We supply vacuum hardware to university and industrial laboratories that build ion traps and similar instruments.
Several of them want a light six-way reducing cross, an ultra-high-vacuum chamber that bolts straight onto its pump.

1. Ports, all with ISO 3669 CF faces, all on axes through the chamber's centre:
   - two large, level and facing each other: 203 mm across, 22 thick, 20 x M8 on 181;
   - one medium, facing down to the pump: 152 across, 20 thick, 16 x M8 on 130.3;
   - three small, up, left and right: 70 across, 12.7 thick, 6 x M6 on 58.7.
2. The ports mate with customers' stainless flanges through 2 mm copper gaskets. The sealing edges must stay good through repeated bakes and gasket changes.
3. Straight clear bores of at least 125, 80 and 27 mm. Port axes meet within 0.5 mm.
4. No more than 390 mm across the side ports, 330 between the large faces and 400 high.
5. No more than 7 kg bare, so that one person can lift it onto a pump.
6. Pressure down to 1e-11 mbar in use. Leak below 1e-9 mbar l/s after a bake at 150 °C.
7. At least 300 l/s for air from the chamber to the pump face.
8. Bolted down by the medium port, it takes 400 N from a hand across any small port's face, with a 200 N instrument on a large face. It stands full vacuum with a factor of 3 against collapse.
9. Standard bolts up to 60 mm long go in from behind the large flanges, with standard washers.
10. We expect to sell 50 a year. It is a premium product: tightness comes before cost, but scrap is expensive.
11. We have machining, sheet-metal work, welding, brazing, cleaning and leak testing in house. Outside firms supply castings, forgings, stock metal, heat treatment, coatings and special joining.

# The design

## What the brief really fixes

The port standard fixes the flanges' outsides, thicknesses, bolt holes and gasket seats. I choose the body, the metals, the joints and the reaches.

Three needs pull against each other. The mass limit wants a light metal. The sealing edges want a hard one, with the same expansion as the customer's stainless flange. The leak limit wants few joints, with no trapped gas behind them.

The main load cases are:

- **Air pressure:** on a large cover, 0.101 MPa over the 166 mm sealing circle gives 2.2 kN.
- **Hand load:** 400 N at the face of a small port, with the chamber held at the bottom.
- **Instrument:** 200 N, with its centre taken 100 mm out from a large face.
- **Bake:** 130 K of heating, with unlike metals somewhere in the assembly.

## Seven kilograms, with hard sealing edges

| Option | Sum | Result |
|---|---|---|
| All stainless | The six flanges alone: 0.90 litres x 8.0 = 7.2 kg | Over the limit before any tube is added |
| All aluminium | At the large sealing edge, 83 mm x 7.6e-6/K x 130 K = 0.08 mm of slip against a stainless mate in each bake | Soft edges dent and rub |
| Aluminium cube, just big enough for the 203 mm faces | 4.6 litres x 2.7 = 12.4 kg before pocketing | Heavy, or long milling; still has soft edges |
| Aluminium tubes, flanges with a stainless layer on an aluminium back | 5.9 kg | Chosen |

The flanges come from explosion-bonded plate: 316L, 0.2 mm of copper, 0.2 mm of titanium, then 6061-T6. Stainless meets stainless at the gasket, and aluminium meets aluminium at the weld. The bond carries the difference in expansion over the flange's whole area. The clad layer, barriers included, is 6.5 mm on the two larger sizes and 4 mm on the small one.

## Five tubes meeting at one centre

The main tube is 156 mm outside with a 5 mm wall. The pump branch is 101.6 outside and the small branches are 38.1, all with 3.175 walls.

Bolt access limits how short the chamber can be. With the large faces 150 mm from the centre, there is 77 mm between the back of each large flange and the pump tube. A 60 mm bolt and its 8 mm head go in. The small faces stand at 175 and the pump face at 188, which leaves 84 and 90 mm behind those flanges.

The pump branch is short for its bore. Its longest side, from the main bore to the face, is 133 mm, or 1.4 diameters, so about 0.44 of the molecules that enter get through. Flow is 11.6 l/s per cm² x 71 cm² x 0.44, about 360 l/s.

## Where to put the vacuum seam

A closed seam on the outside would leave the joint's crevice open to the vacuum, where it gives off gas for weeks. Closed seams on both sides would trap a pocket that no leak test can find. So each of the ten joints has one closed seam inside and only tacks or stitches outside. Air and test helium reach the back of every seam.

For the branches I weigh two joints. A tube pushed through the wall needs a fixture to hold its reach. A tube whose end is cut to the main tube's outside sits on it and sets its own reach. I take the second. Each opening is 1.6 mm smaller than its branch, which leaves a 0.8 mm land all round to sit on. The inside seam takes the rest of the branch's wall and the full depth of the opening.

At the flanges, each tube enters a socket 3 mm deep, or 1.5 on the small size. Again 0.8 mm of the tube's end seats, and a bevel 4 mm long opens the rest to the torch.

## Keeping weld heat off the bond

The bond must stay below 300 °C. The seam ends 9.5, 7.5 and 6.2 mm from it on the large, medium and small flanges. The small flange is the hard case, so its socket is shallower and its seam reaches only 1 mm past the socket floor, against 3 on the others.

That is not enough alone. I estimate about 410 °C at the small bond without cooling, and about 205 °C with water-cooled copper chills on face, rim and back plus a spigot in the bore. Both figures are still to be tested.

## The gasket seat

The knife tip lies 0.65 mm below the face, so it never touches a bench or the other flange. When the faces meet, the tips are 1.3 mm apart in a 2.0 mm gasket, and each bites 0.35 mm. The 20 degree flank pushes the copper out against the recess wall.

Two vee grooves, 0.6 mm deep, lead helium to the gasket's rim. They pass 0.05 mm above the knife tip, so they can't go much deeper.

Behind the flanges, the outside welds must leave washers a flat seat. On the large flange they reach radius 81.5, and an M8 washer pushed fully inward reaches 82.1.

## Pieces and processes at 50 a year

No tooling pays back at this volume, so everything starts as plain tube or bonded plate.

| Piece | Count | Material | Process | What it asks of the shape |
|---|---|---|---|---|
| Main tube | 1 | 6061-T6 | Sawn, ends turned, openings milled | Even wall, radial openings |
| Pump tube, port tubes | 1 + 3 | 6061-T6 | Sawn, end turned, saddle milled | One square end |
| Flange backs | 2 + 1 + 3 | 6061-T6 | Turned and drilled as one ring with the face | Seam clear of the bond |
| Flange faces | 2 + 1 + 3 | 316L | Roughed before welding, finish-turned after | Stock left for truing |
| Seams and tacks | 10 joints | 4043 | Manual AC TIG | Torch access through the bores |

The bonded rings come from a specialist, scanned by ultrasound. The filler rod is bought too.

## Order of assembly

1. Machine the flange rings except for their sealing faces, and leak-test the bonds.
2. Weld each branch flange to its tube through the bore, with the chills on. Tack outside.
3. Seat the branches on the main tube, centred by plugs in the openings, and tack.
4. Weld the four saddle seams through the main tube's open ends.
5. Fit the large flanges, weld inside with the chills on, and stitch outside.
6. Turn all six faces, recesses and knife edges. This takes out the welding distortion.
7. Clean, leak-test, bake, test again and cap.

## Check against the brief

| Target | Value | Verdict |
|---|---|---|
| Port sizes and bolt patterns | As listed | Met |
| Edges last through bakes | Stainless on stainless | To be tested |
| Bores 125, 80, 27 | 144.4, 93.6, 30.1 at the weld crowns | Met |
| Axes within 0.5 | Set by plugs and final turning | To be tested |
| 390 x 330 x 400 | 350 x 300 x 363 | Met |
| 7 kg | 5.9 kg | Met |
| Pressure and leak | A 1e-9 leak over 360 l/s adds 3e-12 mbar to the pressure at the pump; outgassing unknown | To be tested |
| 300 l/s | About 360 | Met by calculation |
| Hand and instrument | See below; point peak of 119 MPa estimated at the tack roots, against 105 | To be tested |
| Collapse factor 3 | Plain main tube: 2E/(1-ν²) x (5/151)³ = 56 bar; openings lower it | To be tested |
| Bolts and washers | 77 mm behind the large flanges; 0.6 mm from washer to stitches | Bolts met; washers to be tested, since the stitches are laid by hand |
| Cost | Premium | Not costed |

For the hand load, the small saddle seam alone sees 400 N x 99 mm / 2,040 mm³ = 19 MPa. The pump flange seam sees 400 N x 346 mm + 200 N x 250 mm = 188 N m; over 17,400 mm³ that is about 11 MPa. Local bending of the curved wall raises the stress. For the hand load alone I estimate up to 74 MPa in the branches, against about 105 for the metal as welded.

The weak spots come from my own trade-offs, and all three are still open:

- The outside tacks have sharp roots, where I estimate a point peak of 119 MPa from the hand load, above that 105. They lie outside the seal, but a crack could run from them into the tube wall. Ductile metal can yield at such a point without the joint failing, so the estimate alone doesn't settle it. Before release, a chamber must take repeated hand loads with the instrument on, then pass a leak test and a crack check at the tacks. If it fails, the tacks must be reshaped or moved.
- The small flange depends on its chills at every weld. A welder who skips them can ruin the bond, so the welding fixture must be made to hold the flange only by its chills.
- Welding softens the aluminium backs, so the small ports need plate nuts to spread the bolt load. These aren't in the model yet and must be added to the supply.

design.py (build123d, millimetres) builds the pieces and their assembly, and ends with product, the parts list, where each made piece names the folder of its shop programs. Its other words: joins: how the copies of a body hold; order: each copy with the way it comes from, and how far; stands: false if it is held, hung or bolted down; mounted: what a wall, door or bench holds; carries: the load of its use; yearly: how many are made in a year; spec: the ratings, loads, sizes and flows of such a product; fills: oil, gas, sand, potting or vacuum in a vessel, not drawn.

FILE: design.py
"""Six-way CF reducing cross for ultra-high vacuum: welded aluminium tubes with bimetal flanges."""
from math import asin, cos, degrees, radians, sqrt, tan
from types import SimpleNamespace as Sizes

from build123d import *


# Fixed flanges of explosion-bonded plate (316L, copper, titanium, 6061-T6), mating faces to ISO 3669.
# clad: from the face to the aluminium; tube, wall: the seamless tube that it takes;
# tack_at: angle of the first outside weld behind the flange; dabs: drops of filler in each of these;
# dab_d: their size, which leaves washers and plate nuts a flat seat.
# socket: its depth; play: socket over the tube, more than the tube's own tolerance
# lip: the inside seam's reach past the socket floor; short on the CF40, to stay 6 from the bond
CF160 = Sizes(d=203, thick=22, clad=6.5, holes=20, hole_d=8.4, circle=181, recess=171.4, knife=166.1,
              tube=156, wall=5, socket=3, lip=3, play=0.6,
              tack_at=22.5, dabs=10, dab_d=5)
CF100 = Sizes(d=152, thick=20, clad=6.5, holes=16, hole_d=8.4, circle=130.3, recess=120.6, knife=115.3,
              tube=101.6, wall=3.175, socket=3, lip=3, play=0.4,
              tack_at=45, dabs=1, dab_d=7)
CF40 = Sizes(d=70, thick=12.7, clad=4, holes=6, hole_d=6.7, circle=58.7, recess=48.3, knife=41.9,
             tube=38.1, wall=3.175, socket=1.5, lip=1, play=0.4,
             tack_at=45, dabs=1, dab_d=5)
FOIL = 0.2              # each of the barriers at the bond, copper and titanium; drawn as part of the clad
KNIFE_DEPTH = 0.65      # tip under the face
FLOOR_DEPTH = 1.2       # floor inside the knife
KNIFE_ANGLE = 20        # sealing flank and back bevel, 90 degrees between them
ROOT_R = 0.5            # where the flank meets the recess wall, clear of the gasket
RIM_CHAMFER = 0.8
LEAK_DEPTH = 0.6        # 90 degree vee that leads test helium to the gasket

LAND = 0.8              # of a tube's end, on which it seats; the inside seam takes the rest of the wall
BEVEL = 4               # length of the weld bevel in a tube's flange end

END_REACH = 150         # chamber centre to the CF160 faces
PORT_REACH = 175        # to the CF40 faces
PUMP_REACH = 188        # to the CF100 face, on which the chamber stands
PORT_ANGLES = (-90, 0, 90)      # about the main axis, from the top
PUMP_ANGLE = 180

SADDLE_SEAM = 8         # width of the inside bead round a branch
SEAM_R = 3              # that bead's round, into the branch
SEAM_CROWN = 0.8
TACKS = 4               # outside welds on each joint; the gaps between them vent the crevice
SADDLE_DAB_D = 7        # tacks at the root of a branch
DAB_PITCH = 2.5

MAIN_R = CF160.tube / 2
MAIN_BORE_R = MAIN_R - CF160.wall


def bore_r(cf):
    return cf.tube / 2 - cf.wall


def groove_r(cf):
    """Root of the weld grooves at both ends of a tube."""
    return cf.tube / 2 - LAND


def seat_z(cf):
    """Floor of the tube socket. Flanges have their sealing face at z = 0, looking toward +z."""
    return cf.socket - cf.thick


MAIN_END = END_REACH + seat_z(CF160)    # chamber centre to the tubes' ends
PORT_END = PORT_REACH + seat_z(CF40)
PUMP_END = PUMP_REACH + seat_z(CF100)

CENTRE = Pos(0, 0, PUMP_REACH)
PORTS = [CENTRE * Rot(0, angle, 0) for angle in PORT_ANGLES]
PUMP = CENTRE * Rot(0, PUMP_ANGLE, 0)
END_FLANGES = [CENTRE * Rot(angle, 0, 0) * Pos(0, 0, END_REACH) for angle in (90, -90)]
PORT_FLANGES = [port * Pos(0, 0, PORT_REACH) * Rot(0, 0, 90) for port in PORTS]
PUMP_FLANGE = PUMP * Pos(0, 0, PUMP_REACH) * Rot(0, 0, 90)


def knife_points(cf):
    """(r, z) of the knife's inner foot, its tip, and its root at the recess wall."""
    slope = tan(radians(KNIFE_ANGLE))
    tip_r, wall_r = cf.knife / 2, cf.recess / 2
    return [(tip_r - (FLOOR_DEPTH - KNIFE_DEPTH) * slope, -FLOOR_DEPTH),
            (tip_r, -KNIFE_DEPTH),
            (wall_r, -KNIFE_DEPTH - (wall_r - tip_r) * slope)]


def bolt_places(cf):
    """The bolt holes straddle the leak grooves, which lie along x."""
    return PolarLocations(cf.circle / 2, cf.holes, start_angle=180 / cf.holes)


def flange_face(cf):
    """Stainless layer of a bimetal flange: gasket recess, knife edge and leak grooves."""
    rim, bore = cf.d / 2, bore_r(cf)
    foot, tip, root = knife_points(cf)
    with BuildPart() as face:
        with BuildSketch(Plane.XZ) as section:
            Polygon((bore, -cf.clad), (rim, -cf.clad), (rim, -RIM_CHAMFER), (rim - RIM_CHAMFER, 0),
                    (cf.recess / 2, 0), root, tip, foot, (bore, -FLOOR_DEPTH), align=None)
            fillet(section.vertices().sort_by_distance((*root, 0))[0], ROOT_R)
        revolve(axis=Axis.Z)
        with bolt_places(cf):
            Hole(cf.hole_d / 2)
        with BuildSketch(Plane.YZ):
            RegularPolygon(LEAK_DEPTH, 4)
        extrude(amount=rim, both=True, mode=Mode.SUBTRACT)
    return face.part


def flange_back(cf):
    """Aluminium layer of a bimetal flange: tube socket and its side of the weld groove."""
    rim, bore, socket, seat = cf.d / 2, bore_r(cf), (cf.tube + cf.play) / 2, seat_z(cf)
    with BuildPart() as back:
        with BuildSketch(Plane.XZ):
            Polygon((bore, -cf.clad), (rim, -cf.clad), (rim, RIM_CHAMFER - cf.thick),
                    (rim - RIM_CHAMFER, -cf.thick), (socket, -cf.thick), (socket, seat),
                    (groove_r(cf), seat), (bore, seat + cf.lip), align=None)
        revolve(axis=Axis.Z)
        with bolt_places(cf):
            Hole(cf.hole_d / 2)
    return back.part


def branch_tube(cf, end):
    """Along z from the chamber's centre. The saddle sits on the outside of the main tube."""
    r, bore = cf.tube / 2, bore_r(cf)
    with BuildPart() as tube:
        with BuildSketch(Plane.XZ):
            Polygon((bore, 0), (r, 0), (r, end), (groove_r(cf), end), (bore, end - BEVEL), align=None)
        revolve(axis=Axis.Z)
        with BuildSketch(Plane.XZ):
            Circle(MAIN_R)
        extrude(amount=cf.tube, both=True, mode=Mode.SUBTRACT)
    return tube.part


def flange_weld(cf):
    """Filler between a flange and its tube: tacks or stitches outside, one closed seam inside."""
    r, bore, seat = cf.tube / 2, bore_r(cf), seat_z(cf)
    step = degrees(DAB_PITCH / r)
    with BuildPart() as weld:
        for dab in range(cf.dabs):
            angle = cf.tack_at + (dab - (cf.dabs - 1) / 2) * step
            with Locations((0, 0, -cf.thick)), PolarLocations(r, TACKS, angle):
                Cylinder(cf.dab_d / 2, 2 * cf.dab_d, rotation=(0, 45, 0))
        with BuildSketch(Plane.XY.offset(-cf.thick)):
            Circle(cf.d / 2)
            Circle(r, mode=Mode.SUBTRACT)
        extrude(amount=-cf.dab_d, mode=Mode.INTERSECT)
        with BuildSketch(Plane.XZ):
            with BuildLine():
                root = Polyline((bore, seat - BEVEL), (groove_r(cf), seat), (bore, seat + cf.lip))
                SagittaArc(root @ 0, root @ 1, SEAM_CROWN)
            make_face()
        revolve(axis=Axis.Z)
    return weld.part


def saddle_weld(cf):
    """Filler between a branch and the main tube: tacks outside, and inside one closed seam,
    which fills the corner between the branch's end and the whole depth of the opening."""
    r = cf.tube / 2
    with BuildPart() as seam:
        with BuildSketch():
            Circle(bore_r(cf) + SADDLE_SEAM)
        extrude(amount=MAIN_R)
        Cylinder(MAIN_BORE_R, 2 * cf.tube, rotation=(90, 0, 0), mode=Mode.INTERSECT)
        with BuildSketch():
            Circle(groove_r(cf))
        extrude(amount=CF160.tube)
        Hole(bore_r(cf))
        Cylinder(MAIN_R, 2 * cf.tube, rotation=(90, 0, 0), mode=Mode.INTERSECT)
        Cylinder(MAIN_BORE_R - SEAM_CROWN, 2 * cf.tube, rotation=(90, 0, 0), mode=Mode.SUBTRACT)
        crown = seam.faces().filter_by(lambda face: face.inner_wires()).sort_by(Axis.Z)[0]
        fillet(crown.inner_wires()[0].edges(), SEAM_R)
    with BuildPart() as weld:
        for angle in range(0, 360, 360 // TACKS):
            across = r * abs(cos(radians(angle)))
            fall = degrees(asin(across / MAIN_R))
            with Locations(Rot(0, 0, angle) * Pos(r, 0, sqrt(MAIN_R**2 - across**2))):
                Cylinder(SADDLE_DAB_D / 2 * cos(radians(fall)), 3 * SADDLE_DAB_D, rotation=(0, fall / 2 - 45, 0))
        Cylinder(r, 3 * MAIN_R, mode=Mode.SUBTRACT)
        Cylinder(MAIN_R, 2 * cf.tube, rotation=(90, 0, 0), mode=Mode.SUBTRACT)
        add(seam.part)
    return weld.part


def make_main_tube():
    with BuildPart() as tube:
        with BuildSketch():
            Polygon((MAIN_BORE_R, 0), (MAIN_R, 0), (MAIN_R, MAIN_END), (groove_r(CF160), MAIN_END),
                    (MAIN_BORE_R, MAIN_END - BEVEL), align=None)
            mirror(about=Plane.XZ)
        revolve(axis=Axis.Y)
        for cf, angles in ((CF40, PORT_ANGLES), (CF100, [PUMP_ANGLE])):
            for angle in angles:
                with BuildSketch(Plane.XY.rotated((0, angle, 0))):
                    Circle(groove_r(cf))
                extrude(amount=CF160.tube, mode=Mode.SUBTRACT)
    return tube.part


def make_pump_tube():
    return branch_tube(CF100, PUMP_END)


def make_port_tube():
    return branch_tube(CF40, PORT_END)


def make_cf160_face():
    return flange_face(CF160)


def make_cf100_face():
    return flange_face(CF100)


def make_cf40_face():
    return flange_face(CF40)


def make_cf160_back():
    return flange_back(CF160)


def make_cf100_back():
    return flange_back(CF100)


def make_cf40_back():
    return flange_back(CF40)


def make_weld_filler():
    """All the metal that the welder adds to the ten joints."""
    with BuildPart() as filler:
        for weld, places in ((flange_weld(CF160), END_FLANGES), (flange_weld(CF100), [PUMP_FLANGE]),
                             (flange_weld(CF40), PORT_FLANGES), (saddle_weld(CF100), [PUMP]),
                             (saddle_weld(CF40), PORTS)):
            with Locations(*places):
                add(weld)
    return filler.part


if __name__ == "__main__":
    assembly = Compound(children=[
        CENTRE * make_main_tube(),  # Main tube-1
        PUMP * make_pump_tube(),  # Pump tube-1
        *[place * make_port_tube() for place in PORTS],  # Port tube
        *[place * make_cf160_back() for place in END_FLANGES],  # CF160 flange back
        *[place * make_cf160_face() for place in END_FLANGES],  # CF160 flange face
        PUMP_FLANGE * make_cf100_back(),  # CF100 flange back-1
        PUMP_FLANGE * make_cf100_face(),  # CF100 flange face-1
        *[place * make_cf40_back() for place in PORT_FLANGES],  # CF40 flange back
        *[place * make_cf40_face() for place in PORT_FLANGES],  # CF40 flange face
        Location() * make_weld_filler(),  # Weld filler-1
    ])

# Each flange: size, number, tube, place.
FLANGES = [*[("CF40", n, f"Port tube-{n}", place) for n, place in enumerate(PORT_FLANGES, 1)],
           ("CF100", 1, "Pump tube-1", PUMP_FLANGE),
           *[("CF160", n, "Main tube-1", place) for n, place in enumerate(END_FLANGES, 1)]]
TUBES = list(dict.fromkeys(tube for _, _, tube, _ in FLANGES))
joins = [["Weld filler-1", tube, "weld"] for tube in TUBES]
mates, in_vacuum, order = [], [*TUBES, "Weld filler-1"], [{"put": ["Main tube-1"]}]
for size, n, tube, place in FLANGES:
    face, back, flange = f"{size} flange face-{n}", f"{size} flange back-{n}", f"{size} flange {n}"
    outward = [round(v) for v in Plane(place).z_dir]
    way_in = {"from": outward, "travel": 40}
    mates.append([face, f"{size} flange", [round(v) for v in place.position], outward])
    in_vacuum += [face, back]
    # AC TIG. Water-cooled copper chills on face, rim and back, with a thin spigot in the bore to 2 past the bond,
    # keep the bond under 300 C. Faces and knife edges are turned once all seams are closed.
    joins += [[back, tube, "weld"], ["Weld filler-1", back, "weld"]]
    # Layers and barriers are explosion-welded as plate, before any cut
    joins.append([face, back, "weld"])
    fit = [{"group": flange, "steps": [{"put": [back]}, {"put": [face], **way_in}]},
           {"put": [f"@{flange}"], **way_in}]
    if tube == "Main tube-1":
        order += fit
    else:
        joins.append([tube, "Main tube-1", "weld"])     # AC TIG; a plug in the opening centres it for tacking
        order += [{"group": f"{size} branch {n}", "steps": [{"put": [tube]}, *fit]},
                  {"put": [f"@{size} branch {n}"], **way_in}]
order.append({"put": ["Weld filler-1"], "in_place": "poured"})

MOUTH = Pos(0, 0, -3)       # just inside a flange
ALUMINIUM = {"material": "aluminium 6061-T6", "finish": "aluminium"}
STAINLESS = {"material": "stainless steel 316L", "finish": "stainless steel"}

product = {
    "name": "Six-way CF reducing cross, aluminium with bimetal flanges",
    "yearly": 50,
    "pieces": {
        "Main tube": {"folder": "main_tube", **ALUMINIUM},
        "Pump tube": {"folder": "pump_tube", **ALUMINIUM},
        "Port tube": {"folder": "port_tube", **ALUMINIUM},
        "CF160 flange back": {"folder": "cf160_back", **ALUMINIUM},
        "CF100 flange back": {"folder": "cf100_back", **ALUMINIUM},
        "CF40 flange back": {"folder": "cf40_back", **ALUMINIUM},
        "CF160 flange face": {"folder": "cf160_face", **STAINLESS},
        "CF100 flange face": {"folder": "cf100_face", **STAINLESS},
        "CF40 flange face": {"folder": "cf40_face", **STAINLESS},
        "Weld filler": {"bought": "ER4043 TIG filler rod, as deposited", "material": "aluminium 4043",
                        "finish": "aluminium"},
    },
    "joins": joins,
    "order": order,
    # The vacuum fills all five tubes, once the user has closed the six ports
    "fills": [{"in": "Main tube-1", "of": "vacuum", "litres": 6}],
    # A valve or gauge on a side port, and an instrument on an end port.
    "carries": [{"on": ["CF40 flange face-1"], "newtons": 50}, {"on": ["CF160 flange face-1"], "newtons": 200}],
    "stands": False,
    "mounted": ["CF100 flange face-1"],     # bolted to its pump in use; bare, it also stands on this face
    "spec": {
        "mates": mates,
        "vacuum": in_vacuum,
        "mbar": 1e-11,
        "bake_c": 150,
        "size": [2 * PORT_REACH, 2 * END_REACH, PUMP_REACH + PORT_REACH],
        "grams": 5900,
        # A hand's full force across the top port and across a side port.
        "loads": [{"on": "CF40 flange face-2", "newtons": 400, "way": [1, 0, 0]},
                  {"on": "CF40 flange face-3", "newtons": 400, "way": [0, 0, -1]}],
        # Every port is pumped through the bottom one.
        "flows": [{"of": "vacuum", "in": list((place * MOUTH).position), "out": list((PUMP_FLANGE * MOUTH).position),
                   "bore": bore} for places, bore in ((PORT_FLANGES, 30), (END_FLANGES, 85)) for place in places],
    },
}
